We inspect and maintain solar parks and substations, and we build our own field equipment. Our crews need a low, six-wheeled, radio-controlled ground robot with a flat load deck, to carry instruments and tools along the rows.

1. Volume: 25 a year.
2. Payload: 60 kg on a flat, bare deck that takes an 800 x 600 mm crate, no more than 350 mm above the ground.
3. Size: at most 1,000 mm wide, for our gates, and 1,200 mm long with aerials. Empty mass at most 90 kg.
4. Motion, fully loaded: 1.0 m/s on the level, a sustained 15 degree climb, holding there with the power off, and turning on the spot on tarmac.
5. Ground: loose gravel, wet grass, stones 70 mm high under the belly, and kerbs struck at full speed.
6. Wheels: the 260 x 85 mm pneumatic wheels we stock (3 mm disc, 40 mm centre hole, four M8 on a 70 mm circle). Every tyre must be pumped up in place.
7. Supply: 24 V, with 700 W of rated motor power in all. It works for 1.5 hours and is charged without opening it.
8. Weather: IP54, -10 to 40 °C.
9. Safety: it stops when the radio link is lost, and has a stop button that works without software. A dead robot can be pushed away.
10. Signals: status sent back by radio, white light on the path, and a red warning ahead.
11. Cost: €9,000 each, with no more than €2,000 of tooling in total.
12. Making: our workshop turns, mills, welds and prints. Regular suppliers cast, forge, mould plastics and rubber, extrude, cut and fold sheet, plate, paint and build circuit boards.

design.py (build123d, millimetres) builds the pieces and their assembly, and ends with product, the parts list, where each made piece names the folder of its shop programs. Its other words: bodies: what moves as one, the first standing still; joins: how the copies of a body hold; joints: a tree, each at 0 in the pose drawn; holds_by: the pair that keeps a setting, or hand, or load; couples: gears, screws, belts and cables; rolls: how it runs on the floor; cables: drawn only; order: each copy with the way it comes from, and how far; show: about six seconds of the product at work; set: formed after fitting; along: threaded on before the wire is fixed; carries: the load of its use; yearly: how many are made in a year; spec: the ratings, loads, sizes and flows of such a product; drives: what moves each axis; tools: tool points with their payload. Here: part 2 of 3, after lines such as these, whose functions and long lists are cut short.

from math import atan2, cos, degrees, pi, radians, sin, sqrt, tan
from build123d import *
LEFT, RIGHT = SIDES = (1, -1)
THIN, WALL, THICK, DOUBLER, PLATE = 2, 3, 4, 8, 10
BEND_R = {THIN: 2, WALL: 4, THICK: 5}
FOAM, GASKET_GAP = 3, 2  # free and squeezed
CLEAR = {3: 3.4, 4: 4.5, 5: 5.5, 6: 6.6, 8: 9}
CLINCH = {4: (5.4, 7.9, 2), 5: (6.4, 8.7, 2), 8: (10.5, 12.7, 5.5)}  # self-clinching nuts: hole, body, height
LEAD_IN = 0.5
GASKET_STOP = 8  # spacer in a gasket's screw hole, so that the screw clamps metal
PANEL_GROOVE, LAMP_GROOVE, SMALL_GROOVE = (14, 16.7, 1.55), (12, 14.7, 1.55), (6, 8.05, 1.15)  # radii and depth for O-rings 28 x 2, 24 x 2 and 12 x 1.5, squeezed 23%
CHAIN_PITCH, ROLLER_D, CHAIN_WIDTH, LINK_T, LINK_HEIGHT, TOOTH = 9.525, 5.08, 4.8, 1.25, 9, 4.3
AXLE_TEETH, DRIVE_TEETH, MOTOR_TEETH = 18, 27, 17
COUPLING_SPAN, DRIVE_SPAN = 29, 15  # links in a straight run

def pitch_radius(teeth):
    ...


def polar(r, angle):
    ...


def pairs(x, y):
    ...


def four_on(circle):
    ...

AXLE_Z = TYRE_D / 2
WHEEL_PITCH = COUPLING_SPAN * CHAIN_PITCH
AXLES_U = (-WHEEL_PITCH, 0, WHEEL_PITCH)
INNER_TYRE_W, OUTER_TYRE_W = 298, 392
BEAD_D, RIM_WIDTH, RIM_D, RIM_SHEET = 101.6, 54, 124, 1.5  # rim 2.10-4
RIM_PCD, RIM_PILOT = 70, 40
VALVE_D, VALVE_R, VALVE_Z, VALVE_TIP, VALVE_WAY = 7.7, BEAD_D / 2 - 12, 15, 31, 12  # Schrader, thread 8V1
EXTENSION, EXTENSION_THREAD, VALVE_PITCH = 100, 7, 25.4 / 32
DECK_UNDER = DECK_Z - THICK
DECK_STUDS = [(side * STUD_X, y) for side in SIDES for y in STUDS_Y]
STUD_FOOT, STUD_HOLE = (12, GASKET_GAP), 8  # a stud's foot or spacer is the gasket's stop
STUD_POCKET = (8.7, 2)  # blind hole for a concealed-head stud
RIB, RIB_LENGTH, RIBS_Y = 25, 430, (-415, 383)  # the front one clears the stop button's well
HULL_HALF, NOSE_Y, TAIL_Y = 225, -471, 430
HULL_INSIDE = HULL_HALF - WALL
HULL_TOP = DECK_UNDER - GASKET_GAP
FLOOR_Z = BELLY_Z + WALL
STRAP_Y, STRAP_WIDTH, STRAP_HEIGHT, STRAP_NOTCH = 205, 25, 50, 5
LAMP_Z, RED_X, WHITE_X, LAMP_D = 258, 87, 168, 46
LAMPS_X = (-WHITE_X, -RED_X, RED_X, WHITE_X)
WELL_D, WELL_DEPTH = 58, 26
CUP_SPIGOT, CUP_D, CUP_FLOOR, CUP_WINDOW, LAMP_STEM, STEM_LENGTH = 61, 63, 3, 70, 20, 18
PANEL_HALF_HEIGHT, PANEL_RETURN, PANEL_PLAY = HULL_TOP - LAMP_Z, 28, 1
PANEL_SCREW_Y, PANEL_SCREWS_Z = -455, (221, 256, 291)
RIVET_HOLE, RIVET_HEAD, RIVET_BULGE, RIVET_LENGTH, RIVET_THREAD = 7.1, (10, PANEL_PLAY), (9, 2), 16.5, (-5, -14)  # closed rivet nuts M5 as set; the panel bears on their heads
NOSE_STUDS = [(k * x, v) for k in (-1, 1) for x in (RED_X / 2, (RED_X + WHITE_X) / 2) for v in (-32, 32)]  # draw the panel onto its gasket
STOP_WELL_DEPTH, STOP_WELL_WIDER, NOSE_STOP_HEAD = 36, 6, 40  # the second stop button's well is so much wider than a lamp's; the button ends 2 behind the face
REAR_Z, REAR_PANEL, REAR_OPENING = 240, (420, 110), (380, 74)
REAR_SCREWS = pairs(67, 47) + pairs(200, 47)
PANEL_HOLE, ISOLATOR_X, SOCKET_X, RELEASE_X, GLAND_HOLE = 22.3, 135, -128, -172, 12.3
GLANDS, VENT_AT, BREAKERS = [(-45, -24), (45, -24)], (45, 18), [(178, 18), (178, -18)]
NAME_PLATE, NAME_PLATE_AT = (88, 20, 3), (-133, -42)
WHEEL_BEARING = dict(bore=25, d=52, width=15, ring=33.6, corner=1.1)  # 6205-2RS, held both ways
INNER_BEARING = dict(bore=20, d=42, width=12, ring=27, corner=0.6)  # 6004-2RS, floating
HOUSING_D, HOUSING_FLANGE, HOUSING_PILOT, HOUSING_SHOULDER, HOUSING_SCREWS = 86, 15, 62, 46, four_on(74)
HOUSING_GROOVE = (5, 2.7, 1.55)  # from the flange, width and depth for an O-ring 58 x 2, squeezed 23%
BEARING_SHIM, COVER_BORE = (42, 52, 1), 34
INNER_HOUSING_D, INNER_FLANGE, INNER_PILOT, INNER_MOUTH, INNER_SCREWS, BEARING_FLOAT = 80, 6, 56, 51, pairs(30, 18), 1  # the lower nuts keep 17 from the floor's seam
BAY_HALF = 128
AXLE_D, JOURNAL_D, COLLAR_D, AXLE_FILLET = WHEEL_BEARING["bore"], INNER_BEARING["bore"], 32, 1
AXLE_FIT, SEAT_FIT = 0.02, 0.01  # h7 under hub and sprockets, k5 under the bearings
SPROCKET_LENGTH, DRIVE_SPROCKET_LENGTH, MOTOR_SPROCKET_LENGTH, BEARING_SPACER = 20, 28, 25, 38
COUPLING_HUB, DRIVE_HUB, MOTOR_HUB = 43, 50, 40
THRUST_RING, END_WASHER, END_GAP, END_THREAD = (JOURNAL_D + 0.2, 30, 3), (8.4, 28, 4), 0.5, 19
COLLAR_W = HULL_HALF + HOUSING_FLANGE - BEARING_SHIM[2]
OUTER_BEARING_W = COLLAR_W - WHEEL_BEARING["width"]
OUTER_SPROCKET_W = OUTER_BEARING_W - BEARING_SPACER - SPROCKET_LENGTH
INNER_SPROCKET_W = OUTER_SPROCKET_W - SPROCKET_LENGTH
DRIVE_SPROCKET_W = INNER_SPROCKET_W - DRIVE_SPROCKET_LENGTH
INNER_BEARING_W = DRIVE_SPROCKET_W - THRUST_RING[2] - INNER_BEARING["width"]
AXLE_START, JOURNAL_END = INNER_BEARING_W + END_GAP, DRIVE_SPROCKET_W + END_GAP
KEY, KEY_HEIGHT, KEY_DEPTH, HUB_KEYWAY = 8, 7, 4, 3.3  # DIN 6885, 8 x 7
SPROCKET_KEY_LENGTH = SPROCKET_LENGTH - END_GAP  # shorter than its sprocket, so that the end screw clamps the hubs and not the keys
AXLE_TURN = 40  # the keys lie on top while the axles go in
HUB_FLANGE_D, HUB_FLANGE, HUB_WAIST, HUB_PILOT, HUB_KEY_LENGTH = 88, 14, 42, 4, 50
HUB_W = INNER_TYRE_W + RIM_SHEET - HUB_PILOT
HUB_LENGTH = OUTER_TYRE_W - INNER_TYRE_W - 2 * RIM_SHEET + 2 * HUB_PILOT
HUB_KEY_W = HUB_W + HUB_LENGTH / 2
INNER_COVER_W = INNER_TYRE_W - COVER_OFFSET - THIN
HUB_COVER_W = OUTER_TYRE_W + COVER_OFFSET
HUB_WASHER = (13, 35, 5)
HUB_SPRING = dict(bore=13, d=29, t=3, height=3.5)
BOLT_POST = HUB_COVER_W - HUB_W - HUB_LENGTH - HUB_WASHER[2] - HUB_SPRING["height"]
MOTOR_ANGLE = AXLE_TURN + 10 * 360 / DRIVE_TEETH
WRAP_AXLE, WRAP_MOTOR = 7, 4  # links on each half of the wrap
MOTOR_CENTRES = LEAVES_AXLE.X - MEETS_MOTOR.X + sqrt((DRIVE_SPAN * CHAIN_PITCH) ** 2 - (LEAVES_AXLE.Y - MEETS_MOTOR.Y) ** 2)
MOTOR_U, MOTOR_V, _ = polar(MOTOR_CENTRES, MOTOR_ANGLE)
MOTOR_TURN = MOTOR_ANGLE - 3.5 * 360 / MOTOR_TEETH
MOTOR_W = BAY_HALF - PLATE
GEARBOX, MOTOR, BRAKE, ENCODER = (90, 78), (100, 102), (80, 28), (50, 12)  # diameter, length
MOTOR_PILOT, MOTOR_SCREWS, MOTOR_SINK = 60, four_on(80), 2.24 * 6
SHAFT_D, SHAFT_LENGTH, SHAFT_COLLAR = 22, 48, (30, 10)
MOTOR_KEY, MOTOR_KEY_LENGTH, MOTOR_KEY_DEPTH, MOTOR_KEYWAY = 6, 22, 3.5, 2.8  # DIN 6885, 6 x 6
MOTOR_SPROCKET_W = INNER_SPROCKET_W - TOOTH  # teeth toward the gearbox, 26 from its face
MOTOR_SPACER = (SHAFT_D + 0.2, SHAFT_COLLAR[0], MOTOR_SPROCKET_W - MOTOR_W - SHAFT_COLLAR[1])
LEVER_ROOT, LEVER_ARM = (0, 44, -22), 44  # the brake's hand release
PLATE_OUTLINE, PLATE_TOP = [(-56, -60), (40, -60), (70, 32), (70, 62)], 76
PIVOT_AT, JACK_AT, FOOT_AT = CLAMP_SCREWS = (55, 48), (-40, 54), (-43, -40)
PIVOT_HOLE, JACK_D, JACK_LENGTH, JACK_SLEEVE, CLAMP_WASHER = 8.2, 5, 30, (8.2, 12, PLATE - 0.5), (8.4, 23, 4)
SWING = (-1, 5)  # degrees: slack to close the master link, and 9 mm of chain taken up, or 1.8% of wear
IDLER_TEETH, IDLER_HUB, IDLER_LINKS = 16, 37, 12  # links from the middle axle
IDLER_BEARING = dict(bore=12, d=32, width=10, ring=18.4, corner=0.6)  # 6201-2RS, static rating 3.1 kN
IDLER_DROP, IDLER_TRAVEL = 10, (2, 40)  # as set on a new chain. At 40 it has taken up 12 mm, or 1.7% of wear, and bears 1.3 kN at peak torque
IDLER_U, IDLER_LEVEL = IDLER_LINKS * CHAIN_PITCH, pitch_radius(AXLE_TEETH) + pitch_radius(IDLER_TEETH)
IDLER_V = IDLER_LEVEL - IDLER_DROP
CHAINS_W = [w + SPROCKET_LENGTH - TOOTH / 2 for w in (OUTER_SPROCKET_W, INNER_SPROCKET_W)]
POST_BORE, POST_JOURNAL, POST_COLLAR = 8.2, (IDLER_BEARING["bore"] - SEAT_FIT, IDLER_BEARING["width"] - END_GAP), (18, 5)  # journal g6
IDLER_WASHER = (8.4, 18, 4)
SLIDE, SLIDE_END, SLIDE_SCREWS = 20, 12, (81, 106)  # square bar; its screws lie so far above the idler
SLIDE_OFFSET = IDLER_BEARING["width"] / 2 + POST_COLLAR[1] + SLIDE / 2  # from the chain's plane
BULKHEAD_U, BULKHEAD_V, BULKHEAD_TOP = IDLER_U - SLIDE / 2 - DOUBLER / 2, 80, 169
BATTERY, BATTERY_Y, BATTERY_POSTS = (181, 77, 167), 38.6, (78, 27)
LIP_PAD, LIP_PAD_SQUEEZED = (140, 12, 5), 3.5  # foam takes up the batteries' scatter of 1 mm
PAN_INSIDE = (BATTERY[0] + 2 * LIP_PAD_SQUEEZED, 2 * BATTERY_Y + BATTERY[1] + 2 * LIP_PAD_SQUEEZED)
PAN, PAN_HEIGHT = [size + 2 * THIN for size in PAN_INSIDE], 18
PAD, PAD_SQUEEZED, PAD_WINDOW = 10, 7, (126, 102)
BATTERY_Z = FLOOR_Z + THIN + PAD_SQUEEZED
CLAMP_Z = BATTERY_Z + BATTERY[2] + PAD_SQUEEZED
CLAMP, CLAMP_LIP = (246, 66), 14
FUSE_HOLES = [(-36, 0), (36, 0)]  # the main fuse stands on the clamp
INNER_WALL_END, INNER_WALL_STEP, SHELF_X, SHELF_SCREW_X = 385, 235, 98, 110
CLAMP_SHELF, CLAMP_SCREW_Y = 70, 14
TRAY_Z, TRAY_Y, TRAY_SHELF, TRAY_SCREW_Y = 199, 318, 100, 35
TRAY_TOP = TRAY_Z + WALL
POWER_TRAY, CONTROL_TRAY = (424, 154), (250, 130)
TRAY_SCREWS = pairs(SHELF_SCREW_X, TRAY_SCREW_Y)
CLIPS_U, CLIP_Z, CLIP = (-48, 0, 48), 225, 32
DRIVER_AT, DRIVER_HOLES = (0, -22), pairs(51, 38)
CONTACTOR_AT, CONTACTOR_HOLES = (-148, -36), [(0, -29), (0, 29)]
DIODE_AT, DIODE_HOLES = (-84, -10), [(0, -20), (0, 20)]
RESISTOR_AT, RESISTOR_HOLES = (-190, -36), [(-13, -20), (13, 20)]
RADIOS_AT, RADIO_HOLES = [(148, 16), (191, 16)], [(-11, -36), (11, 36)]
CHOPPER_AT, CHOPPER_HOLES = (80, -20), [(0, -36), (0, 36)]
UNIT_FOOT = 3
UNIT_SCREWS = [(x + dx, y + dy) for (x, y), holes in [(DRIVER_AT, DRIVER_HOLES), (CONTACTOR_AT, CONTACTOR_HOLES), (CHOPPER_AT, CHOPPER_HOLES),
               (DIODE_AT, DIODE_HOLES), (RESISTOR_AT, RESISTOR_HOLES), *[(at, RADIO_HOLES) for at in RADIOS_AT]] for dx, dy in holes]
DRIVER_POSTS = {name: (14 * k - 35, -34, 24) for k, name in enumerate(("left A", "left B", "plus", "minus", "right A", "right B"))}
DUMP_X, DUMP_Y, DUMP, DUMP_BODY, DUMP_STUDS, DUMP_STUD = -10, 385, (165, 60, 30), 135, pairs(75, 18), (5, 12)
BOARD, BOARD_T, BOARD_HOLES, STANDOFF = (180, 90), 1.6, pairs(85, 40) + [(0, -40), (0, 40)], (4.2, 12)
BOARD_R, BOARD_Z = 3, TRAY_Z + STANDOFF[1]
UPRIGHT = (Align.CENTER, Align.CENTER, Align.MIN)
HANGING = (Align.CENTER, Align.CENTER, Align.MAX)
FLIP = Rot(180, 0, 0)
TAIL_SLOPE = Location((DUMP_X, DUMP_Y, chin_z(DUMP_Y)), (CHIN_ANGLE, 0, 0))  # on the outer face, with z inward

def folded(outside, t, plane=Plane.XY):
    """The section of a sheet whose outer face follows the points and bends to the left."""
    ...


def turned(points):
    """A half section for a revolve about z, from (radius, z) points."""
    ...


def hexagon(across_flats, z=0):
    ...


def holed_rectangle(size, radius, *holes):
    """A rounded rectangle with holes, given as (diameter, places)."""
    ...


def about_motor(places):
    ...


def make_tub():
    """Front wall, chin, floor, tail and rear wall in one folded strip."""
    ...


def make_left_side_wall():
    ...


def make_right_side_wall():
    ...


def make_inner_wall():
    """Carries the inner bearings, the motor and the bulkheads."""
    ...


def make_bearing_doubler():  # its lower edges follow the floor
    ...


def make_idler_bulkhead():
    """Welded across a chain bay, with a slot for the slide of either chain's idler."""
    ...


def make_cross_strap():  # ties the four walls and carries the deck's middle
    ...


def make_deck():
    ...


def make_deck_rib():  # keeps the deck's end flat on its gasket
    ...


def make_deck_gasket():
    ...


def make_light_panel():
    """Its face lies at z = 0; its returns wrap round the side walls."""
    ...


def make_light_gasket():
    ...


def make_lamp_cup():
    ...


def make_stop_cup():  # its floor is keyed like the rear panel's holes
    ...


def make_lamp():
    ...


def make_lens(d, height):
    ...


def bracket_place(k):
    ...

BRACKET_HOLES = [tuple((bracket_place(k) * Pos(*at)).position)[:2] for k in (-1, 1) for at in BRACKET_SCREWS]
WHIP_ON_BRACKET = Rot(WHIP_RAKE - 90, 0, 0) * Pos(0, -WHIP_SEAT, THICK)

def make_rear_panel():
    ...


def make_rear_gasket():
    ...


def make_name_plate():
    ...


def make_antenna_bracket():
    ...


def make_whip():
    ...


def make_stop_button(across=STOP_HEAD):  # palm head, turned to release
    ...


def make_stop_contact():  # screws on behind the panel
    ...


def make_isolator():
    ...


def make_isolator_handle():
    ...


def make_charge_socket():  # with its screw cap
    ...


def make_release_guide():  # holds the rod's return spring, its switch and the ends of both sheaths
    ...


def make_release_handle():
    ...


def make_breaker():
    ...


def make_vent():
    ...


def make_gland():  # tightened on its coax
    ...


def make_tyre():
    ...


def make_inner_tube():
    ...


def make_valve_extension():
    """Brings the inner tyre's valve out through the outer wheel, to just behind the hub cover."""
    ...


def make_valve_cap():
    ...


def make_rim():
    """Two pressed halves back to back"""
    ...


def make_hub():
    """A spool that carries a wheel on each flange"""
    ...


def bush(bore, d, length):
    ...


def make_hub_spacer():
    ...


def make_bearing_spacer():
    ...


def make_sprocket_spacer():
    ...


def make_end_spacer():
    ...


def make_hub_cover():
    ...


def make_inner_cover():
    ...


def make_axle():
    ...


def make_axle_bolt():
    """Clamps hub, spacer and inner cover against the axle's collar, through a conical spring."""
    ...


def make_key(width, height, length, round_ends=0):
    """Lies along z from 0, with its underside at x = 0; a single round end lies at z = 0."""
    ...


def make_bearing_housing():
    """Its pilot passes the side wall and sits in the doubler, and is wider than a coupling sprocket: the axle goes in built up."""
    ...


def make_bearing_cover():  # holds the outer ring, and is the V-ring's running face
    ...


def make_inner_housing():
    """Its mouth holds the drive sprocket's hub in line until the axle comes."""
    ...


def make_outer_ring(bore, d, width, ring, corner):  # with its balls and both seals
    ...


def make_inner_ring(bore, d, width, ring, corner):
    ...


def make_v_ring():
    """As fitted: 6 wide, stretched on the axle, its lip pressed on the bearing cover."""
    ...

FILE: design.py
# ---------------------------------------------------------------- drive

def tooth_gap(teeth):
    """One gap on +x after ISO 606: flank, seat, flank, each as three points of an arc, from -y to +y."""
    centre, seat, flank = Vector(pitch_radius(teeth), 0), round(0.505 * ROLLER_D + 0.1, 2), round(0.16 * ROLLER_D * (teeth + 2))
    angle = 180 - (130 - 90 / teeth) / 2
    pivot = centre + polar(seat + flank, angle)
    side = [pivot - polar(flank, angle + degrees(k * 0.3 * CHAIN_PITCH / flank)) for k in range(3)]
    other = [Vector(p.X, -p.Y) for p in side]
    return [other[::-1], [other[0], centre - Vector(seat, 0), side[0]], side]


def tooth_gaps(teeth):
    """All the gaps of a sprocket with a tooth on +x."""
    with BuildSketch() as gap:
        with BuildLine():
            arcs = tooth_gap(teeth)
            for points in arcs:
                ThreePointArc(*points)
            Line(arcs[-1][-1], arcs[0][0])
        make_face()
    with BuildSketch() as gaps:
        with PolarLocations(0, teeth, 180 / teeth):
            add(gap.sketch)
    return gaps.sketch


def tooth_section(teeth, back):
    """The toothed rim from its back to its front, as points of a half section."""
    tip, taper, bevel = round(CHAIN_PITCH * (0.55 + 1 / tan(pi / teeth)) / 2, 1), 3, 0.7
    return [(tip - taper, back), (tip, back + bevel), (tip, back + TOOTH - bevel), (tip - taper, back + TOOTH)]


def make_sprocket(teeth, hub, length, bore, key, keyway):
    """The hub's end lies at z = 0."""
    back, c = length - TOOTH, LEAD_IN
    with BuildPart() as wheel:
        revolve(turned([(bore / 2, c), (bore / 2 + c, 0), (hub / 2 - c, 0), (hub / 2, c), (hub / 2, back), *tooth_section(teeth, back), (bore / 2 + c, length), (bore / 2, length - c)]), Axis.Z)
        extrude(tooth_gaps(teeth), length, dir=(0, 0, 1), mode=Mode.SUBTRACT)
        Box(bore / 2 + keyway, key, length, align=(Align.MIN, Align.CENTER, Align.MIN), mode=Mode.SUBTRACT)
    return wheel.part


def link_plate(pitch, height):
    a = polar(height / 2, 110) + Vector(pitch / 2, 0)
    with BuildSketch() as plate:
        with BuildLine():
            for k in (1, -1):
                ThreePointArc((k * a.X, -k * a.Y), (k * (pitch + height) / 2, 0), (k * a.X, k * a.Y))
                ThreePointArc((k * a.X, k * a.Y), (0, k * (a.Y - a.X * tan(radians(10)))), (-k * a.X, k * a.Y))
        make_face()
    return plate.sketch


def roller_chain(pins):  # one solid, without the ends of its pins and its master link
    links = [Pos((a + b) / 2) * Rot(0, 0, degrees(atan2((b - a).Y, (b - a).X))) for a, b in zip(pins, pins[1:] + pins[:1])]
    half, t = CHAIN_WIDTH / 2, LINK_T
    with BuildPart() as loop:
        inner = extrude(link_plate(CHAIN_PITCH, LINK_HEIGHT), t, dir=(0, 0, 1), mode=Mode.PRIVATE)
        outer = extrude(link_plate(CHAIN_PITCH, 0.87 * LINK_HEIGHT), t, dir=(0, 0, 1), mode=Mode.PRIVATE)
        roller = Cylinder(ROLLER_D / 2, 2 * half, mode=Mode.PRIVATE)
        add([*[link * Pos(0, 0, z) * inner for link in links[::2] for z in (half, -half - t)],
             *[link * Pos(0, 0, z) * outer for link in links[1::2] for z in (half + t, -half - 2 * t)],
             *[Pos(pin) * roller for pin in pins]])
    return loop.part


def chain_pins(teeth, wraps, centres, span, dip=None):
    """Pin centres of a loop round a sprocket at the origin and one on +x; dip: the pin of the upper run that an idler presses down, and how far."""
    near = [polar(pitch_radius(teeth[0]), 180 + (k - wraps[0] / 2) * 360 / teeth[0]) for k in range(wraps[0] + 1)]
    far = [polar(pitch_radius(teeth[1]), (k - wraps[1] / 2) * 360 / teeth[1]) + Vector(centres, 0) for k in range(wraps[1] + 1)]
    run = lambda a, b, links: [a + (b - a) * k / links for k in range(1, links)]
    upper = run(far[-1], near[0], span)
    if dip:
        links, down = dip
        lowest = upper[-links] - Vector(0, down)
        upper = [*run(far[-1], lowest, span - links), lowest, *run(lowest, near[0], links)]
    return near + run(near[-1], far[0], span) + far + upper


def make_coupling_chain():
    """From the middle axle, at the origin, to an end axle; new, and so 0.1% over its nominal length."""
    return roller_chain(chain_pins((AXLE_TEETH, AXLE_TEETH), (AXLE_TEETH // 2, AXLE_TEETH // 2), WHEEL_PITCH, COUPLING_SPAN, (IDLER_LINKS, IDLER_DROP)))


def make_drive_chain():
    return roller_chain(chain_pins((DRIVE_TEETH, MOTOR_TEETH), (2 * WRAP_AXLE, 2 * WRAP_MOTOR), MOTOR_CENTRES, DRIVE_SPAN))


BRAKE_Z = -GEARBOX[1] - MOTOR[1]
ENCODER_Z = BRAKE_Z - BRAKE[1]
MOTOR_POSTS = [(22, MOTOR[0] / 2 + 12, BRAKE_Z + z) for z in (27, 13)]
BRAKE_PLUG, ENCODER_PLUG = (-22, BRAKE[0] / 2 + 8, -BRAKE[1] / 2), (0, ENCODER[0] / 2 + 8, -ENCODER[1] / 2)
THERMISTOR_PLUG = (-22, MOTOR[0] / 2 + 8, BRAKE_Z + 20)
LEVER_TIP = (0, LEVER_ROOT[1] + LEVER_ARM, LEVER_ROOT[2])
SHEATH_STOP = (0, LEVER_TIP[1], 0)


def make_gearmotor():
    """Gearbox and motor case; the mounting face lies at z = 0."""
    box, can, joint = GEARBOX[0] / 2, MOTOR[0] / 2, -GEARBOX[1]
    with BuildPart() as case:
        revolve(turned([(0, -20), (SHAFT_COLLAR[0] / 2 + 0.05, -20), (SHAFT_COLLAR[0] / 2 + 0.05, 3), (MOTOR_PILOT / 2 - LEAD_IN, 3), (MOTOR_PILOT / 2, 3 - LEAD_IN), (MOTOR_PILOT / 2, 0), (box, 0), (box, -16),
                        (box - 1, -16), (box - 1, joint + 12), (box, joint + 12), (box, joint), (can - 3, joint), (can, joint - 3), (can, joint - 12), (can - 1, joint - 12),
                        (can - 1, BRAKE_Z + 12), (can, BRAKE_Z + 12), (can, BRAKE_Z + 3), (can - 3, BRAKE_Z), (0, BRAKE_Z)]), Axis.Z)
        with Locations(*MOTOR_SCREWS):
            Cylinder(6 / 2, 14, align=HANGING, mode=Mode.SUBTRACT)
        with Locations((MOTOR_POSTS[0][0], can - 5, BRAKE_Z + 20)):
            Box(20, 22, 30)
        with Locations(*[Location(post, (-90, 0, 0)) for post in MOTOR_POSTS]):
            Cylinder(4, 6, align=HANGING)
        with Locations(THERMISTOR_PLUG):
            Box(9, 22, 7, align=(Align.CENTER, Align.MAX, Align.CENTER))
    return case.part


def make_gearmotor_shaft():
    r, (collar, high) = (SHAFT_D - AXLE_FIT) / 2, SHAFT_COLLAR
    with BuildPart() as shaft:
        revolve(turned([(0, -19.9), (collar / 2, -19.9), (collar / 2, high), (r, high), (r, SHAFT_LENGTH - LEAD_IN), (r - LEAD_IN, SHAFT_LENGTH), (0, SHAFT_LENGTH)]), Axis.Z)
        with BuildSketch(Plane.YZ.offset(SHAFT_D / 2 - MOTOR_KEY_DEPTH)):
            with Locations((0, SHAFT_LENGTH)):
                SlotCenterToCenter(2 * MOTOR_KEY_LENGTH + 2, MOTOR_KEY, rotation=90)
        extrude(amount=MOTOR_KEY, mode=Mode.SUBTRACT)
        with Locations((0, 0, SHAFT_LENGTH)):
            Hole(8 / 2, END_THREAD)
    return shaft.part


def motor_tail(size, plug):
    with BuildPart() as can:
        Cylinder(size[0] / 2, size[1], align=HANGING)
        chamfer(can.edges().sort_by(Axis.Z)[0], 2)
        with Locations(plug):
            Box(12, 22, 7, align=(Align.CENTER, Align.MAX, Align.CENTER))
    return can.part


def make_motor_brake():
    with BuildPart() as brake:
        add(motor_tail(BRAKE, BRAKE_PLUG))
        with BuildSketch(Plane.YZ):  # the lever's fork
            with Locations(LEVER_ROOT[1:]):
                SlotCenterPoint((-4, 0), (0, 0), 9)
                Circle(2.05, mode=Mode.SUBTRACT)
        extrude(amount=7, both=True)
        with Locations(LEVER_ROOT):
            Box(8.2, 8, 12, align=(Align.CENTER, Align.CENTER, Align.CENTER), mode=Mode.SUBTRACT)
            Box(8.2, 6, 12, align=(Align.CENTER, Align.MIN, Align.CENTER), mode=Mode.SUBTRACT)
        with BuildSketch():  # the sheath's stop
            SlotCenterPoint((0, (SHEATH_STOP[1] + BRAKE[0] / 2) / 2), SHEATH_STOP[:2], 12)
            with Locations(SHEATH_STOP[:2]):
                Circle(1.25, mode=Mode.SUBTRACT)
        extrude(amount=-5)
    return brake.part


def make_brake_lever():
    with BuildPart() as lever:
        with BuildSketch(Plane.YZ):
            SlotCenterPoint((LEVER_ROOT[1] + LEVER_ARM / 2 + 1, LEVER_ROOT[2]), LEVER_ROOT[1:], 6)
        extrude(amount=4, both=True)
        with Locations(Location(LEVER_ROOT, (0, 90, 0))):
            Cylinder(2, 14)
    return lever.part


def swung(point, angle):
    """Where a screw in the inner wall comes to lie in the motor plate, once the jack has swung it."""
    return Vector(PIVOT_AT) + (Vector(point) - Vector(PIVOT_AT)).rotate(Axis.Z, angle)


def make_motor_plate():
    with BuildPart() as plate:
        with BuildSketch() as outline:
            Polygon(*PLATE_OUTLINE, (JACK_AT[0] + 20, PLATE_TOP), (PLATE_OUTLINE[0][0], PLATE_TOP), align=None)
            fillet(outline.vertices(), 8)
            Circle(MOTOR_PILOT / 2 + 0.2, mode=Mode.SUBTRACT)
            for screw, width in ((JACK_AT, JACK_SLEEVE[1] + 0.4), (FOOT_AT, CLEAR[8])):
                first, last = (swung(screw, angle) for angle in SWING)
                SlotCenterPoint((first + last) / 2, last, width, mode=Mode.SUBTRACT)
        extrude(amount=PLATE)
        with Locations(*[(*at, PLATE) for at in MOTOR_SCREWS]):
            CounterSinkHole(CLEAR[6] / 2, MOTOR_SINK / 2, counter_sink_angle=90)
        with Locations((*PIVOT_AT, PLATE)):
            Hole(PIVOT_HOLE / 2)
        with Locations(Location((JACK_AT[0], PLATE_TOP, PLATE / 2), (-90, 0, 0))):
            Cylinder(JACK_D / 2, PLATE_TOP - JACK_AT[1], align=HANGING, mode=Mode.SUBTRACT)
    return plate.part


def make_motor_spacer():
    return bush(*MOTOR_SPACER)


def make_idler():  # with its bearing's outer ring, balls and seals
    lip, rim, hub, width = IDLER_BEARING["ring"] / 2 + 0.1, IDLER_BEARING["d"] / 2 - 3, IDLER_HUB / 2, IDLER_BEARING["width"]
    back = (width - TOOTH) / 2
    half = [(lip, 0.5), (rim, 0.5), (rim, 0), (hub - LEAD_IN, 0), (hub, LEAD_IN), (hub, back)]
    with BuildPart() as idler:
        revolve(turned(half + tooth_section(IDLER_TEETH, back) + [(r, width - z) for r, z in half[::-1]]), Axis.Z)
        extrude(tooth_gaps(IDLER_TEETH), width, dir=(0, 0, 1), mode=Mode.SUBTRACT)
    return idler.part


def post_outline():
    """(radius, z) from the journal's end down to the collar's foot, which is z = 0."""
    (journal, length), (collar, high), c = POST_JOURNAL, POST_COLLAR, LEAD_IN
    return [(journal / 2 - c, high + length), (journal / 2, high + length - c), (journal / 2, high), (collar / 2, high), (collar / 2, 0)]


def make_idler_post():
    """A collared sleeve: the screw through it clamps the idler's inner ring on the collar, and the collar on the slide."""
    outline = post_outline()
    with BuildPart() as post:
        revolve(turned([(POST_BORE / 2, outline[0][1]), *outline, (POST_BORE / 2, 0)]), Axis.Z)
    return post.part


def make_idler_slide():
    """Stands along y, with the idler's axis on z."""
    with BuildPart() as slide:
        with Locations((0, -SLIDE_END)):
            Box(SLIDE, SLIDE_SCREWS[1] + 2 * SLIDE_END, SLIDE, align=(Align.CENTER, Align.MIN, Align.CENTER))
        with Locations((0, 0, SLIDE / 2), *[Location((SLIDE / 2, v, 0), (0, 90, 0)) for v in SLIDE_SCREWS]):
            Hole(8 / 2, SLIDE)
    return slide.part


# ---------------------------------------------------------------- supply and control

def make_battery_tray():
    x, y, fold = PAN[0] / 2, PAN[1] / 2, THIN + BEND_R[THIN]
    with BuildPart() as tray:
        Box(*PAN, PAN_HEIGHT, align=UPRIGHT)
        with Locations((0, 0, THIN)):
            Box(PAN[0] - 2 * THIN, PAN[1] - 2 * THIN, PAN_HEIGHT, align=UPRIGHT, mode=Mode.SUBTRACT)
        with Locations(*pairs(x, y)):  # corner reliefs
            Box(2 * (fold + 1), 2 * (fold + 1), PAN_HEIGHT, align=UPRIGHT, mode=Mode.SUBTRACT)
        long_edges = tray.edges().filter_by(lambda e: e.length > y).group_by(Axis.Z)
        fillet(long_edges[0], fold)
        fillet(long_edges[1], BEND_R[THIN])
    return tray.part


def make_battery_clamp():
    y = CLAMP[1] / 2
    with BuildPart() as clamp:
        extrude(folded([(-y, CLAMP_LIP), (-y, 0), (y, 0), (y, CLAMP_LIP)], THIN, Plane.YZ), CLAMP[0] / 2, both=True)
        with Locations(*pairs(SHELF_SCREW_X, CLAMP_SCREW_Y)):
            Cylinder(CLEAR[5] / 2, THIN, align=UPRIGHT, mode=Mode.SUBTRACT)
        with Locations(*FUSE_HOLES):
            Cylinder(CLINCH[4][0] / 2, THIN, align=UPRIGHT, mode=Mode.SUBTRACT)
    return clamp.part


def make_tray_pad():  # a frame, so that both pads give alike
    with BuildPart() as pad:
        with BuildSketch():
            RectangleRounded(BATTERY[0] - 5, 2 * BATTERY[1] - 4, 5)
            RectangleRounded(*PAD_WINDOW, 5, mode=Mode.SUBTRACT)
        extrude(amount=PAD)
    return pad.part


def make_lip_pad():
    with BuildPart() as pad:
        extrude(holed_rectangle(LIP_PAD[:2], 2), LIP_PAD[2])
    return pad.part


def make_clamp_pad():
    with BuildPart() as pad:
        extrude(holed_rectangle((BATTERY[0] - 5, CLAMP[1] - 10), 5, (12, FUSE_HOLES)), PAD)
    return pad.part


def make_power_tray():
    with BuildPart() as tray:
        extrude(holed_rectangle(POWER_TRAY, 8, (CLEAR[5], TRAY_SCREWS), (CLINCH[4][0], UNIT_SCREWS)), WALL)
    return tray.part


def make_control_tray():
    with BuildPart() as tray:
        extrude(holed_rectangle(CONTROL_TRAY, 8, (CLEAR[5], TRAY_SCREWS), (STANDOFF[0], BOARD_HOLES)), WALL)
    return tray.part


def make_control_board():
    with BuildPart() as board:
        extrude(holed_rectangle(BOARD, BOARD_R, (3.2, BOARD_HOLES)), BOARD_T)
    return board.part


def make_battery():
    posts = [(k * BATTERY_POSTS[0], -BATTERY_POSTS[1], BATTERY[2]) for k in (-1, 1)]
    with BuildPart() as battery:
        extrude(holed_rectangle(BATTERY[:2], 4), BATTERY[2])
        with Locations(*posts):
            Box(26, 24, 12, align=HANGING, mode=Mode.SUBTRACT)
            Cylinder(6, 12, align=HANGING)
    return battery.part


def make_motor_driver():
    with BuildPart() as driver:
        extrude(holed_rectangle((114, 89), 3, (CLEAR[4], DRIVER_HOLES)), UNIT_FOOT)
        Box(84, 84, 14, align=UPRIGHT)
        with Locations((0, 8)):
            Box(76, 52, 26, align=UPRIGHT)
        with Locations(*[(k * x, 0) for k in (-1, 1) for x in (45, 50, 55)]):  # fins
            Box(2, 60, 28, align=UPRIGHT)
        with Locations(*DRIVER_POSTS.values()):
            Cylinder(5, 10, align=HANGING)
    return driver.part


CONTACTOR_POSTS, CONTACTOR_COIL = [(0, -10, 60), (0, 10, 60)], (24, -8, 20)


def make_contactor():
    with BuildPart() as contactor:
        extrude(holed_rectangle((24, 70), 5, (CLEAR[4], CONTACTOR_HOLES)), UNIT_FOOT)
        Cylinder(20, 34, align=UPRIGHT)
        extrude(holed_rectangle((30, 38), 4), 50)
        with Locations(*CONTACTOR_POSTS):
            Cylinder(5, 10, align=HANGING)
        with Locations(CONTACTOR_COIL):
            Box(10, 10, 8, align=(Align.MAX, Align.CENTER, Align.CENTER))
    return contactor.part


FUSE_POSTS = [(-18, 0, 22), (18, 0, 22)]


def make_main_fuse():
    with BuildPart() as fuse:
        extrude(holed_rectangle((84, 24), 5, (CLEAR[4], FUSE_HOLES)), UNIT_FOOT)
        Box(56, 24, 12, align=UPRIGHT)
        Box(18, 14, 19, align=UPRIGHT)
        with Locations(*FUSE_POSTS):
            Cylinder(5, 10, align=HANGING)
    return fuse.part


DIODE_POSTS, RESISTOR_TAGS = [(0, y, 18) for y in (-8, 8)], [(0, y, 8) for y in (-33, 33)]


def make_bypass_diode():
    with BuildPart() as diode:
        extrude(holed_rectangle((25, 50), 5, (CLEAR[4], DIODE_HOLES)), UNIT_FOOT)
        Box(25, 28, 12, align=UPRIGHT)
        with Locations(*DIODE_POSTS):
            Cylinder(4, 6, align=HANGING)
    return diode.part


def make_precharge_resistor():
    with BuildPart() as resistor:
        extrude(holed_rectangle((35, 50), 2, (CLEAR[4], RESISTOR_HOLES)), UNIT_FOOT)
        Box(16, 50, 16, align=UPRIGHT)
        with Locations(Location((0, 0, RESISTOR_TAGS[0][2]), (90, 0, 0))):
            Cylinder(1.5, 2 * RESISTOR_TAGS[1][1])
    return resistor.part


CHOPPER_POSTS = {"minus": (-8, -20, 26), "plus": (8, -20, 26), "dump A": (-6, 20, 26), "dump B": (8, 20, 26)}


def make_brake_chopper():
    with BuildPart() as chopper:
        extrude(holed_rectangle((36, 84), 4, (CLEAR[4], CHOPPER_HOLES)), UNIT_FOOT)
        extrude(holed_rectangle((36, 60), 3), 18)
        with Locations(*CHOPPER_POSTS.values()):
            Cylinder(4, 8, align=HANGING)
    return chopper.part


DUMP_LEADS, DUMP_SWITCH = [(DUMP_BODY / 2, y, 18) for y in (8, -8)], (-DUMP_BODY / 2, 0, 18)


def make_dump_resistor():
    with BuildPart() as resistor:
        extrude(holed_rectangle(DUMP[:2], 3, (CLEAR[5], DUMP_STUDS)), UNIT_FOOT)
        Box(DUMP_BODY, *DUMP[1:], align=UPRIGHT)
        with Locations(*[(0, y, DUMP[2]) for y in range(-24, 25, 8)]):  # ribs
            Box(DUMP_BODY, 3, 2, align=HANGING, mode=Mode.SUBTRACT)
    return resistor.part


RADIO_PLUG, RADIO_JACK = (6, -35, 14), (-6, 40, 14)


def make_radio():
    with BuildPart() as radio:
        extrude(holed_rectangle((36, 84), 4, (CLEAR[4], RADIO_HOLES)), UNIT_FOOT)
        extrude(holed_rectangle((36, 60), 3), 22)
        with Locations(RADIO_PLUG):
            Box(12, 5, 7, align=(Align.CENTER, Align.MIN, Align.CENTER))
        with Locations(Location(RADIO_JACK, (-90, 0, 0))):
            Cylinder(3.2, 10, align=HANGING)
    return radio.part


def make_cable_clip():  # drawn shut, without its latch
    with BuildPart() as clip:
        Box(CLIP, CLIP, 1.5, align=UPRIGHT)
        with BuildSketch(Plane.YZ):
            with Locations((0, CLIP / 2)):
                RectangleRounded(CLIP, CLIP, 4)
                RectangleRounded(CLIP - 3, CLIP - 3, 2.5, mode=Mode.SUBTRACT)
        extrude(amount=4, both=True)
    return clip.part


# ---------------------------------------------------------------- standard parts

HEX_AF = {5: 8, 6: 10, 10: 16, 12: 18, 20: 30, 22: 27}
SOCKET_AF = {3: 2, 4: 2.5, 5: 3, 6: 4, 8: 5}
CAP_HEAD = {5: (8.5, 4), 8: (13, 6)}  # across, key
BUTTON_HEAD = {3: (5.7, 1.65), 4: (7.6, 2.2), 5: (9.5, 2.75), 6: (10.5, 3.3), 8: (14, 4.4)}


def shank(d, length):
    return [(0, -length), (0.4 * d, -length), (d / 2, 0.1 * d - length), (d / 2, 0)]


def make_button_screw(d, length):
    across, high = BUTTON_HEAD[d]
    with BuildPart() as screw:
        with BuildSketch(Plane.XZ):
            with BuildLine():
                Polyline((0.38 * d, high), (0, high), *shank(d, length), (across / 2, 0), (across / 2, 0.15 * high))
                RadiusArc((across / 2, 0.15 * high), (0.38 * d, high), -0.6 * across)
            make_face()
        revolve(axis=Axis.Z)
        extrude(hexagon(SOCKET_AF[d], high), -0.55 * high, mode=Mode.SUBTRACT)
    return screw.part


def make_cap_screw(d, length):
    across, key = CAP_HEAD[d]
    with BuildPart() as screw:
        revolve(turned([*shank(d, length), (across / 2, 0), (across / 2, 0.9 * d), (0.45 * across, d), (0, d)]), Axis.Z)
        extrude(hexagon(key, d), -0.55 * d, mode=Mode.SUBTRACT)
    return screw.part


def make_sunk_screw(d, length):
    with BuildPart() as screw:
        revolve(turned([*shank(d, length)[:-1], (d / 2, -0.62 * d), (1.12 * d, 0), (0, 0)]), Axis.Z)
        extrude(hexagon(SOCKET_AF[d]), -0.45 * d, mode=Mode.SUBTRACT)
    return screw.part


def make_nut(d, height, insert=0, flange=0):
    with BuildPart() as nut:
        extrude(hexagon(HEX_AF[d]), height)
        if insert:
            Cylinder(0.46 * HEX_AF[d], height + insert, align=UPRIGHT)
        if flange:
            Cylinder(flange / 2, 1.2, align=UPRIGHT)
        Cylinder(d / 2, height + insert, align=UPRIGHT, mode=Mode.SUBTRACT)
    return nut.part


def make_ring(bore, d, height):
    with BuildPart() as ring:
        Cylinder(d / 2, height, align=UPRIGHT)
        Cylinder(bore / 2, height, align=UPRIGHT, mode=Mode.SUBTRACT)
    return ring.part


def make_clinch_nut(d, bite=0):
    hole, body, height = CLINCH[d]
    with BuildPart() as nut:
        revolve(turned([(d / 2, -0.9), (hole / 2 + bite, -0.9), (hole / 2 + bite, 0), (body / 2, 0), (body / 2, height), (d / 2, height)]), Axis.Z)
    return nut.part


def make_blind_nut(d):
    hole, body, _ = CLINCH[d]
    knurl, barrel = hole / 2 + 0.05, hole / 2 - 0.15  # the knurl bites into the sheet
    with BuildPart() as nut:
        revolve(turned([(d / 2, -0.9), (knurl, -0.9), (knurl, 0), (body / 2, 0), (body / 2, 3), (barrel, 3), (barrel, 10.3), (0, 10.3), (0, 9), (d / 2, 8)]), Axis.Z)
    return nut.part


def make_stud(d, length, head, head_height):
    with BuildPart() as stud:
        revolve(turned([*shank(d, length), (head / 2, 0), (head / 2, head_height), (0, head_height)]), Axis.Z)
    return stud.part


def make_conical_washer(bore, d, t, height):
    """As fitted: it bears on a land at its rim below, and at its bore above."""
    a, b, land = bore / 2, d / 2, 1.5
    with BuildPart() as washer:
        revolve(turned([(a, height - t), (b - land, 0), (b, 0), (b, t), (a + land, height), (a, height)]), Axis.Z)
    return washer.part


def make_rivet_nut():
    """As set; its head stands on z = 0. The film of sealant under it is left off"""
    (head, high), (bulge, thick), body = RIVET_HEAD, RIVET_BULGE, RIVET_HOLE / 2
    with BuildPart() as nut:
        revolve(turned([(0, -RIVET_LENGTH), (body, -RIVET_LENGTH), (body, -WALL - thick), (bulge / 2, -WALL - thick), (bulge / 2, -WALL), (body, -WALL), (body, 0),
                        (head / 2, 0), (head / 2, high), (CLEAR[5] / 2, high), (CLEAR[5] / 2, RIVET_THREAD[0]),
                        (5 / 2, RIVET_THREAD[0]), (5 / 2, RIVET_THREAD[1]), (0, RIVET_THREAD[1] - 1)]), Axis.Z)
    return nut.part


def make_flush_stud(d, length):
    with BuildPart() as stud:
        revolve(turned([(0, 0), (d / 2, 0), (d / 2, length - 0.6), (d / 2 - 0.6, length), (0, length)]), Axis.Z)
    return stud.part


def make_o_ring(bore, cord):
    with BuildPart() as ring:
        Torus((bore + cord) / 2, cord / 2)
    return ring.part


# ---------------------------------------------------------------- places

NOSE = Plane((0, NOSE_Y, LAMP_Z), x_dir=(1, 0, 0), z_dir=(0, -1, 0)).location
TAIL = Plane((0, TAIL_Y, REAR_Z), x_dir=(-1, 0, 0), z_dir=(0, 1, 0)).location
REAR_IN, REAR_OUT = TAIL * Pos(0, 0, GASKET_GAP), TAIL * Pos(0, 0, GASKET_GAP + WALL)
POWER, CONTROL = Pos(0, TRAY_Y, TRAY_TOP), Pos(0, -TRAY_Y, TRAY_Z)
FUSE, DUMP_SEAT = Pos(0, 0, CLAMP_Z + THIN), TAIL_SLOPE * Pos(0, 0, WALL)
STATIONS = [(side, u) for side in SIDES for u in AXLES_U]
IDLERS = [(side, k, w) for side in SIDES for k, w in zip((-1, 1), CHAINS_W)]  # k: toward which end of the side
COUPLINGS = [(side, u, w) for side in SIDES for u, w in ((-WHEEL_PITCH, OUTER_SPROCKET_W), (0, OUTER_SPROCKET_W), (0, INNER_SPROCKET_W), (WHEEL_PITCH, INNER_SPROCKET_W))]
BLANKS = [(side, u, w) for side in SIDES for u, w in ((-WHEEL_PITCH, INNER_SPROCKET_W), (WHEEL_PITCH, OUTER_SPROCKET_W))]


def on(side, u, v, w, turn=0):
    """A place in a side's frame, with z outward."""
    return Plane((0, 0, AXLE_Z), x_dir=(0, side, 0), z_dir=(side, 0, 0)).location * Pos(u, v, w) * Rot(0, 0, turn)


def on_axles(w):
    return [on(side, u, 0, w, AXLE_TURN) for side, u in STATIONS]


def on_walls(w, places=((0, 0),)):
    return [on(side, u + du, dv, w) for side, u in STATIONS for du, dv in places]


INNER_WHEELS = on_axles(INNER_TYRE_W)
WHEELS = INNER_WHEELS + [hub * Rot(0, 0, 180) for hub in on_axles(OUTER_TYRE_W)]
VALVES = [wheel * Pos(VALVE_R, 0, VALVE_TIP - EXTENSION_THREAD) for wheel in WHEELS]
WHEEL_FACES = [hub * FLIP for hub in INNER_WHEELS] + on_axles(OUTER_TYRE_W)
COUPLING_SPROCKETS = [on(side, u, 0, w, AXLE_TURN) for side, u, w in COUPLINGS]
DRIVE_SPROCKETS = [on(side, 0, 0, DRIVE_SPROCKET_W, AXLE_TURN) for side in SIDES]
MOTORS = [on(side, MOTOR_U, MOTOR_V, MOTOR_W) for side in SIDES]
MOTOR_SHAFTS = [motor * Rot(0, 0, MOTOR_TURN) for motor in MOTORS]
BRAKES = [motor * Pos(0, 0, BRAKE_Z) for motor in MOTORS]

SHAFT_ENDS = [*[axle * FLIP for axle in on_axles(INNER_BEARING_W)], *[on(side, MOTOR_U, MOTOR_V, MOTOR_SPROCKET_W + MOTOR_SPROCKET_LENGTH, MOTOR_TURN) for side in SIDES]]
CLAMPS = [motor * Pos(*at) * FLIP for motor in MOTORS for at in CLAMP_SCREWS]
JACKS = [motor * Location((*JACK_AT, PLATE / 2), (-90, 0, 0)) for motor in MOTORS]
RELEASE = REAR_OUT * Pos(RELEASE_X, 0)
SLIDES = [on(side, k * IDLER_U, IDLER_V, w + SLIDE_OFFSET) for side, k, w in IDLERS]
POSTS = [slide * Pos(0, 0, -SLIDE / 2) * FLIP for slide in SLIDES]
IDLER_RINGS = [post * Pos(0, 0, POST_COLLAR[1]) for post in POSTS]
SLIDE_CLAMPS = [slide * Location((-k * (SLIDE / 2 + DOUBLER), v, 0), (0, -k * 90, 0)) for slide, (_, k, _) in zip(SLIDES, IDLERS) for v in SLIDE_SCREWS]
RIVET_NUTS = [on(side, side * PANEL_SCREW_Y, z - AXLE_Z, HULL_HALF) for side in SIDES for z in PANEL_SCREWS_Z]
LAMPS = [NOSE * Pos(x, 0, -WELL_DEPTH) for x in LAMPS_X]
NOSE_STOP = NOSE * Pos(0, 0, -STOP_WELL_DEPTH)
BRACKETS = [REAR_OUT * bracket_place(k) for k in (-1, 1)]
BATTERIES = [Rot(0, 0, turn) * Pos(0, -BATTERY_Y, BATTERY_Z) for turn in (0, 180)]
SHELF_SCREWS = [(side * SHELF_SCREW_X, y + k * dy, z) for side in SIDES for y, dy, z in ((-TRAY_Y, TRAY_SCREW_Y, TRAY_Z), (0, CLAMP_SCREW_Y, CLAMP_Z), (TRAY_Y, TRAY_SCREW_Y, TRAY_Z)) for k in (-1, 1)]

if __name__ == "__main__":
    doubler, strap, cup, bracket = make_bearing_doubler(), make_cross_strap(), make_lamp_cup(), make_antenna_bracket()
    inner_wall, rib, lip_pad = make_inner_wall(), make_deck_rib(), make_lip_pad()
    tyre, tube, rim, extension, valve_cap = make_tyre(), make_inner_tube(), make_rim(), make_valve_extension(), make_valve_cap()
    hub, spacer = make_hub(), make_hub_spacer()
    axle, axle_bolt, hub_cover, inner_cover, v_ring = make_axle(), make_axle_bolt(), make_hub_cover(), make_inner_cover(), make_v_ring()
    housing, bearing_cover, inner_housing = make_bearing_housing(), make_bearing_cover(), make_inner_housing()
    wheel_outer, wheel_inner, inner_outer, inner_inner = (make(**size) for size in (WHEEL_BEARING, INNER_BEARING) for make in (make_outer_ring, make_inner_ring))
    bearing_spacer, sprocket_spacer, end_spacer, motor_spacer = make_bearing_spacer(), make_sprocket_spacer(), make_end_spacer(), make_motor_spacer()
    coupling_sprocket = make_sprocket(AXLE_TEETH, COUPLING_HUB, SPROCKET_LENGTH, AXLE_D, KEY, HUB_KEYWAY)
    drive_sprocket = make_sprocket(DRIVE_TEETH, DRIVE_HUB, DRIVE_SPROCKET_LENGTH, AXLE_D, KEY, HUB_KEYWAY)
    motor_sprocket = make_sprocket(MOTOR_TEETH, MOTOR_HUB, MOTOR_SPROCKET_LENGTH, SHAFT_D, MOTOR_KEY, MOTOR_KEYWAY)
    coupling_chain, drive_chain = make_coupling_chain(), make_drive_chain()
    gearmotor, shaft, brake, lever, encoder = make_gearmotor(), make_gearmotor_shaft(), make_motor_brake(), make_brake_lever(), motor_tail(ENCODER, ENCODER_PLUG)
    motor_plate, bulkhead, slide, post = make_motor_plate(), make_idler_bulkhead(), make_idler_slide(), make_idler_post()
    idler, idler_ring, hub_spring = make_idler(), make_inner_ring(**IDLER_BEARING), make_conical_washer(**HUB_SPRING)
    sprocket_key, drive_key, hub_key = (make_key(KEY, KEY_HEIGHT, length, ends) for ends, length in enumerate((SPROCKET_KEY_LENGTH, DRIVE_SPROCKET_LENGTH, HUB_KEY_LENGTH)))
    motor_key = make_key(MOTOR_KEY, MOTOR_KEY, MOTOR_KEY_LENGTH)
    lamp, clear_lens, red_lens = make_lamp(), make_lens(LAMP_D - 8.5, 18), make_lens(LAMP_D - 3, 20)
    whip, gland, battery, radio, breaker, clip = make_whip(), make_gland(), make_battery(), make_radio(), make_breaker(), make_cable_clip()
    m3x6, m4x10, m4x12, m5x10, m5x16, m6x12, end_screw, m8x35 = (make_button_screw(*size) for size in ((3, 6), (4, 10), (4, 12), (5, 10), (5, 16), (6, 12), (8, 20), (8, 35)))
    m5x12, m5x30, m8x16, m8x25 = (make_cap_screw(*size) for size in ((5, 12), (5, JACK_LENGTH), (8, 16), (8, 25)))
    nut5, nut6, thin10, thin12, thin20, thin22 = make_nut(5, 4.7), make_nut(6, 6, 2, 14), make_nut(10, 5), make_nut(12, 6), make_nut(20, 10), make_nut(22, 5)
    clinch4, clinch5, clinch8, standoff = make_clinch_nut(4), make_clinch_nut(5), make_clinch_nut(8, 0.05), make_ring(3, *STANDOFF)
    blind4, rivet_nut, flush_stud, m6x20 = make_blind_nut(4), make_rivet_nut(), make_flush_stud(*DUMP_STUD), make_sunk_screw(6, 20)
    weld_stud, deck_stud = make_stud(6, 12, *STUD_FOOT), make_stud(6, 16, STUD_POCKET[0] + 0.1, STUD_POCKET[1])
    idler_washer, gasket_stop, deck_stop = make_ring(*IDLER_WASHER), make_ring(4.3, GASKET_STOP, GASKET_GAP), make_ring(6.4, *STUD_FOOT)
    bearing_shim, thrust_ring, end_washer, hub_washer, clamp_washer, sleeve = (make_ring(*size) for size in (BEARING_SHIM, THRUST_RING, END_WASHER, HUB_WASHER, CLAMP_WASHER, JACK_SLEEVE))
    panel_seal, lamp_seal, small_o_ring, housing_seal = make_o_ring(28, 2), make_o_ring(24, 2), make_o_ring(12, 1.5), make_o_ring(58, 2)
    panel_seat, lamp_seat, small_seat = (Pos(0, 0, depth / 2) for _, _, depth in (PANEL_GROOVE, LAMP_GROOVE, SMALL_GROOVE))
    key_seat = Pos(AXLE_D / 2 - KEY_DEPTH, 0)

    assembly = Compound(children=[
        make_tub(),  # Tub-1
        on(LEFT, 0, 0, HULL_INSIDE) * make_left_side_wall(),  # Left side wall-1
        on(RIGHT, 0, 0, HULL_INSIDE) * make_right_side_wall(),  # Right side wall-1
        *[on(side, 0, 0, BAY_HALF) * inner_wall for side in SIDES],  # Inner wall
        *[place * doubler for place in on_walls(HULL_INSIDE - DOUBLER)],  # Bearing doubler
        *[Pos(0, y, DECK_UNDER - STRAP_HEIGHT / 2) * strap for y in (-STRAP_Y, STRAP_Y)],  # Cross strap
        *[on(side, k * BULKHEAD_U + DOUBLER / 2, 0, 0) * Rot(0, -90, 0) * bulkhead for side, k, _ in IDLERS],  # Idler bulkhead
        *[TAIL * Pos(*at, -WALL) * FLIP * blind4 for at in REAR_SCREWS],  # Blind nut M4
        *[REAR_IN * Pos(*at) * FLIP * blind4 for at in BRACKET_HOLES],  # Blind nut M4
        *[place * rivet_nut for place in RIVET_NUTS],  # Blind nut M5
        *[TAIL_SLOPE * Pos(*at) * flush_stud for at in DUMP_STUDS],  # Resistor stud
        *[POWER * Pos(*at, -WALL) * FLIP * clinch4 for at in UNIT_SCREWS],  # Clinch nut M4
        *[FUSE * Pos(*at, -THIN) * FLIP * clinch4 for at in FUSE_HOLES],  # Clinch nut M4
        *[Pos(x, y, z - THICK) * FLIP * clinch5 for x, y, z in SHELF_SCREWS],  # Clinch nut M5
        *[place * clinch5 for place in on_walls(BAY_HALF + THICK, INNER_SCREWS)],  # Clinch nut M5
        *[on(side, *at, BAY_HALF + THICK) * clinch8 for side in SIDES for at in about_motor(CLAMP_SCREWS)],  # Clinch nut M8

        Pos(0, 0, DECK_UNDER) * make_deck(),  # Deck-1
        *[Pos(0, y, DECK_UNDER - RIB / 2) * rib for y in RIBS_Y],  # Deck rib
        Pos(0, 0, HULL_TOP) * make_deck_gasket(),  # Deck gasket-1
        *[Pos(*at, DECK_UNDER) * deck_stud for at in DECK_STUDS],  # Deck stud
        *[Pos(*at, HULL_TOP) * deck_stop for at in DECK_STUDS],  # Deck stop
        *[Pos(*at, HULL_TOP - WALL) * FLIP * nut6 for at in DECK_STUDS],  # Flange nut

        NOSE * make_light_panel(),  # Light panel-1
        NOSE * Pos(0, 0, -THIN - GASKET_GAP) * make_light_gasket(),  # Light gasket-1
        *[NOSE * Pos(*at, -THIN - GASKET_GAP) * weld_stud for at in NOSE_STUDS],  # Weld stud
        *[NOSE * Pos(*at, -THIN - GASKET_GAP - WALL) * FLIP * nut6 for at in NOSE_STUDS],  # Flange nut
        NOSE * make_stop_cup(),  # Stop cup-1
        NOSE_STOP * make_stop_button(NOSE_STOP_HEAD),  # Nose stop button-1
        NOSE_STOP * Pos(0, 0, -CUP_FLOOR) * make_stop_contact(),  # Nose stop contact-1
        *[NOSE * Pos(x, 0) * cup for x in LAMPS_X],  # Lamp cup
        *[place * lamp for place in LAMPS[::3]],  # White lamp
        *[place * clear_lens for place in LAMPS[::3]],  # Clear lens
        *[place * lamp for place in LAMPS[1:3]],  # Red lamp
        *[place * red_lens for place in LAMPS[1:3]],  # Red lens
        *[place * lamp_seat * lamp_seal for place in LAMPS],  # Lamp seal
        *[place * Pos(0, 0, -CUP_FLOOR) * FLIP * thin20 for place in LAMPS],  # Lamp nut
        *[place * Pos(0, 0, PANEL_PLAY + THIN) * m5x16 for place in RIVET_NUTS],  # Panel screw

        REAR_IN * make_rear_panel(),  # Rear panel-1
        REAR_OUT * Pos(*NAME_PLATE_AT) * make_name_plate(),  # Name plate-1
        TAIL * make_rear_gasket(),  # Rear gasket-1
        *[TAIL * Pos(*at) * gasket_stop for at in REAR_SCREWS],  # Gasket stop
        *[REAR_OUT * Pos(*at) * m4x12 for at in REAR_SCREWS],  # Cover screw
        *[place * bracket for place in BRACKETS],  # Antenna bracket
        *[REAR_OUT * Pos(*at, THICK) * m4x12 for at in BRACKET_HOLES],  # Cover screw
        BRACKETS[0] * WHIP_ON_BRACKET * whip,  # Telemetry whip-1
        BRACKETS[1] * WHIP_ON_BRACKET * whip,  # Whip antenna-1
        *[place * WHIP_ON_BRACKET * Pos(0, 0, -THICK) * FLIP * thin10 for place in BRACKETS],  # Antenna nut
        REAR_OUT * make_stop_button(),  # Stop button-1
        REAR_IN * make_stop_contact(),  # Stop contact-1
        REAR_IN * Pos(ISOLATOR_X, 0) * make_isolator(),  # Isolator-1
        REAR_IN * Pos(ISOLATOR_X, 0, 15) * make_isolator_handle(),  # Isolator handle-1
        REAR_IN * Pos(ISOLATOR_X, 0, 29) * m4x12,  # Cover screw-13
        REAR_OUT * Pos(SOCKET_X, 0) * make_charge_socket(),  # Charge socket-1
        RELEASE * make_release_guide(),  # Release guide-1
        RELEASE * make_release_handle(),  # Release handle-1
        REAR_IN * Pos(*BREAKERS[0]) * breaker,  # Charge breaker-1
        REAR_IN * Pos(*BREAKERS[1]) * breaker,  # Control breaker-1
        *[place * thin22 for place in (REAR_OUT * Pos(ISOLATOR_X, 0), *[REAR_IN * Pos(x, 0) * FLIP for x in (SOCKET_X, RELEASE_X)])],  # Panel nut
        *[place * panel_seat * panel_seal for place in (REAR_OUT, REAR_OUT * Pos(SOCKET_X, 0), RELEASE, REAR_IN * Pos(ISOLATOR_X, 0) * FLIP, NOSE_STOP)],  # Panel seal
        *[REAR_OUT * Pos(*at) * small_seat * small_o_ring for at in (*GLANDS, VENT_AT)],  # Gland seal
        *[REAR_IN * Pos(*at) * FLIP * small_seat * small_o_ring for at in BREAKERS],  # Breaker seal
        *[REAR_OUT * Pos(*at) * gland for at in GLANDS],  # Cable gland
        REAR_OUT * Pos(*VENT_AT) * make_vent(),  # Vent-1
        *[REAR_IN * Pos(*at) * FLIP * thin12 for at in (*GLANDS, VENT_AT)],  # Gland nut
        *[REAR_OUT * Pos(*at) * thin12 for at in BREAKERS],  # Breaker nut

        *[place * housing for place in on_walls(HULL_HALF)],  # Bearing housing
        *[place * housing_seal for place in on_walls(HULL_HALF - HOUSING_GROOVE[0] - HOUSING_GROOVE[1] / 2)],  # Housing seal
        *[place * wheel_outer for place in on_walls(OUTER_BEARING_W)],  # Wheel bearing outer ring
        *[place * wheel_inner for place in on_axles(OUTER_BEARING_W)],  # Wheel bearing inner ring
        *[place * bearing_shim for place in on_walls(COLLAR_W)],  # Bearing shim
        *[place * bearing_cover for place in on_walls(HULL_HALF + HOUSING_FLANGE)],  # Bearing cover
        *[place * m5x30 for place in on_walls(HULL_HALF + HOUSING_FLANGE + THIN, HOUSING_SCREWS)],  # Bearing screw
        *[place * inner_housing for place in on_walls(BAY_HALF)],  # Inner housing
        *[place * FLIP * m5x12 for place in on_walls(BAY_HALF - INNER_FLANGE, INNER_SCREWS)],  # Housing screw
        *[place * inner_outer for place in on_walls(INNER_BEARING_W)],  # Inner bearing outer ring
        *[place * inner_inner for place in on_axles(INNER_BEARING_W)],  # Inner bearing inner ring
        *[place * axle for place in on_axles(AXLE_START)],  # Axle
        *[place * bearing_spacer for place in on_axles(OUTER_BEARING_W - BEARING_SPACER)],  # Bearing spacer
        *[on(side, u, 0, w) * sprocket_spacer for side, u, w in BLANKS],  # Sprocket spacer
        *[on(side, u, 0, DRIVE_SPROCKET_W) * end_spacer for side, u, _ in BLANKS],  # End spacer
        *[place * thrust_ring for place in on_axles(DRIVE_SPROCKET_W - THRUST_RING[2])],  # Thrust ring
        *[place * end_washer for place in SHAFT_ENDS],  # End washer
        *[place * Pos(0, 0, END_WASHER[2]) * end_screw for place in SHAFT_ENDS],  # End screw
        *[place * key_seat * Pos(0, 0, END_GAP / 2) * sprocket_key for place in COUPLING_SPROCKETS],  # Sprocket key
        *[place * coupling_sprocket for place in COUPLING_SPROCKETS],  # Coupling sprocket
        *[place * key_seat * drive_key for place in DRIVE_SPROCKETS],  # Drive key
        *[place * drive_sprocket for place in DRIVE_SPROCKETS],  # Drive sprocket
        *[on(side, 0, 0, w) * Rot(0, 90 - k * 90, 0) * coupling_chain for side, k, w in IDLERS],  # Coupling chain
        *[on(side, 0, 0, INNER_SPROCKET_W - TOOTH / 2, MOTOR_ANGLE) * drive_chain for side in SIDES],  # Drive chain

        *[place * gearmotor for place in MOTORS],  # Gearmotor
        *[place * shaft for place in MOTOR_SHAFTS],  # Gearmotor shaft
        *[place * brake for place in BRAKES],  # Motor brake
        *[place * lever for place in BRAKES],  # Brake lever
        *[place * Pos(0, 0, ENCODER_Z) * encoder for place in MOTORS],  # Motor encoder
        *[place * motor_plate for place in MOTORS],  # Motor plate
        *[place * Pos(*at, PLATE) * m6x20 for place in MOTORS for at in MOTOR_SCREWS],  # Motor screw
        *[place * Pos(0, 0, SHAFT_COLLAR[1]) * motor_spacer for place in MOTOR_SHAFTS],  # Motor spacer
        *[place * Pos(SHAFT_D / 2 - MOTOR_KEY_DEPTH, 0, SHAFT_LENGTH - MOTOR_KEY_LENGTH) * motor_key for place in MOTOR_SHAFTS],  # Motor key
        *[place * FLIP * motor_sprocket for place in SHAFT_ENDS[-2:]],  # Motor sprocket
        *[place * clamp_washer for place in CLAMPS],  # Clamp washer
        *[place * Pos(0, 0, CLAMP_WASHER[2]) * m8x25 for place in CLAMPS],  # Clamp screw
        *[place * Pos(*JACK_AT, PLATE - JACK_SLEEVE[2]) * sleeve for place in MOTORS],  # Jack sleeve
        *[place * Pos(0, 0, JACK_SLEEVE[1] / 2 + JACK_LENGTH) * m5x30 for place in JACKS],  # Jack screw
        *[place * Pos(0, 0, PLATE_TOP - JACK_AT[1]) * nut5 for place in JACKS],  # Jack nut
        *[place * slide for place in SLIDES],  # Idler slide
        *[place * post for place in POSTS],  # Idler post
        *[place * Rot(0, 0, 180 / IDLER_TEETH) * idler for place in IDLER_RINGS],  # Idler
        *[place * idler_ring for place in IDLER_RINGS],  # Idler inner ring
        *[place * Pos(0, 0, IDLER_BEARING["width"]) * idler_washer for place in IDLER_RINGS],  # Idler washer
        *[place * Pos(0, 0, IDLER_BEARING["width"] + IDLER_WASHER[2]) * m8x35 for place in IDLER_RINGS],  # Idler screw
        *[place * clamp_washer for place in SLIDE_CLAMPS],  # Clamp washer
        *[place * Pos(0, 0, CLAMP_WASHER[2]) * m8x25 for place in SLIDE_CLAMPS],  # Clamp screw

        *[place * v_ring for place in on_axles(HULL_HALF + HOUSING_FLANGE + THIN)],  # V-ring
        *[place * inner_cover for place in on_axles(INNER_COVER_W)],  # Inner cover
        *[place * spacer for place in on_axles(INNER_COVER_W + THIN)],  # Hub spacer
        *[place * key_seat * hub_key for place in on_axles(HUB_KEY_W - HUB_KEY_LENGTH / 2)],  # Hub key
        *[place * hub for place in on_axles(HUB_W)],  # Hub
        *[place * rim for place in WHEELS],  # Rim
        *[place * tube for place in WHEELS],  # Inner tube
        *[place * tyre for place in WHEELS],  # Tyre
        *[place * extension for place in VALVES[:6]],  # Valve extension
        *[place * valve_cap for place in [valve * Pos(0, 0, EXTENSION - EXTENSION_THREAD) for valve in VALVES[:6]] + VALVES[6:]],  # Valve cap
        *[place * Pos(*at, RIM_SHEET) * m8x16 for place in WHEEL_FACES for at in four_on(RIM_PCD)],  # Wheel screw
        *[place * hub_washer for place in on_axles(HUB_W + HUB_LENGTH)],  # Hub washer
        *[place * hub_spring for place in on_axles(HUB_W + HUB_LENGTH + HUB_WASHER[2])],  # Hub spring washer
        *[place * axle_bolt for place in on_axles(HUB_COVER_W - BOLT_POST)],  # Axle bolt
        *[place * hub_cover for place in on_axles(HUB_COVER_W)],  # Hub cover
        *[place * m6x12 for place in on_axles(HUB_COVER_W + THICK)],  # Hub screw

        Pos(0, 0, FLOOR_Z) * make_battery_tray(),  # Battery tray-1
        Pos(0, 0, FLOOR_Z + THIN) * make_tray_pad(),  # Tray pad-1
        *[Rot(0, 0, 90 * k) * Pos(0, PAN_INSIDE[1 - k % 2] / 2, FLOOR_Z + PAN_HEIGHT - LIP_PAD[1] / 2) * Rot(90, 0, 0) * lip_pad for k in range(4)],  # Lip pad
        *[place * battery for place in BATTERIES],  # Battery
        Pos(0, 0, CLAMP_Z - PAD) * make_clamp_pad(),  # Clamp pad-1
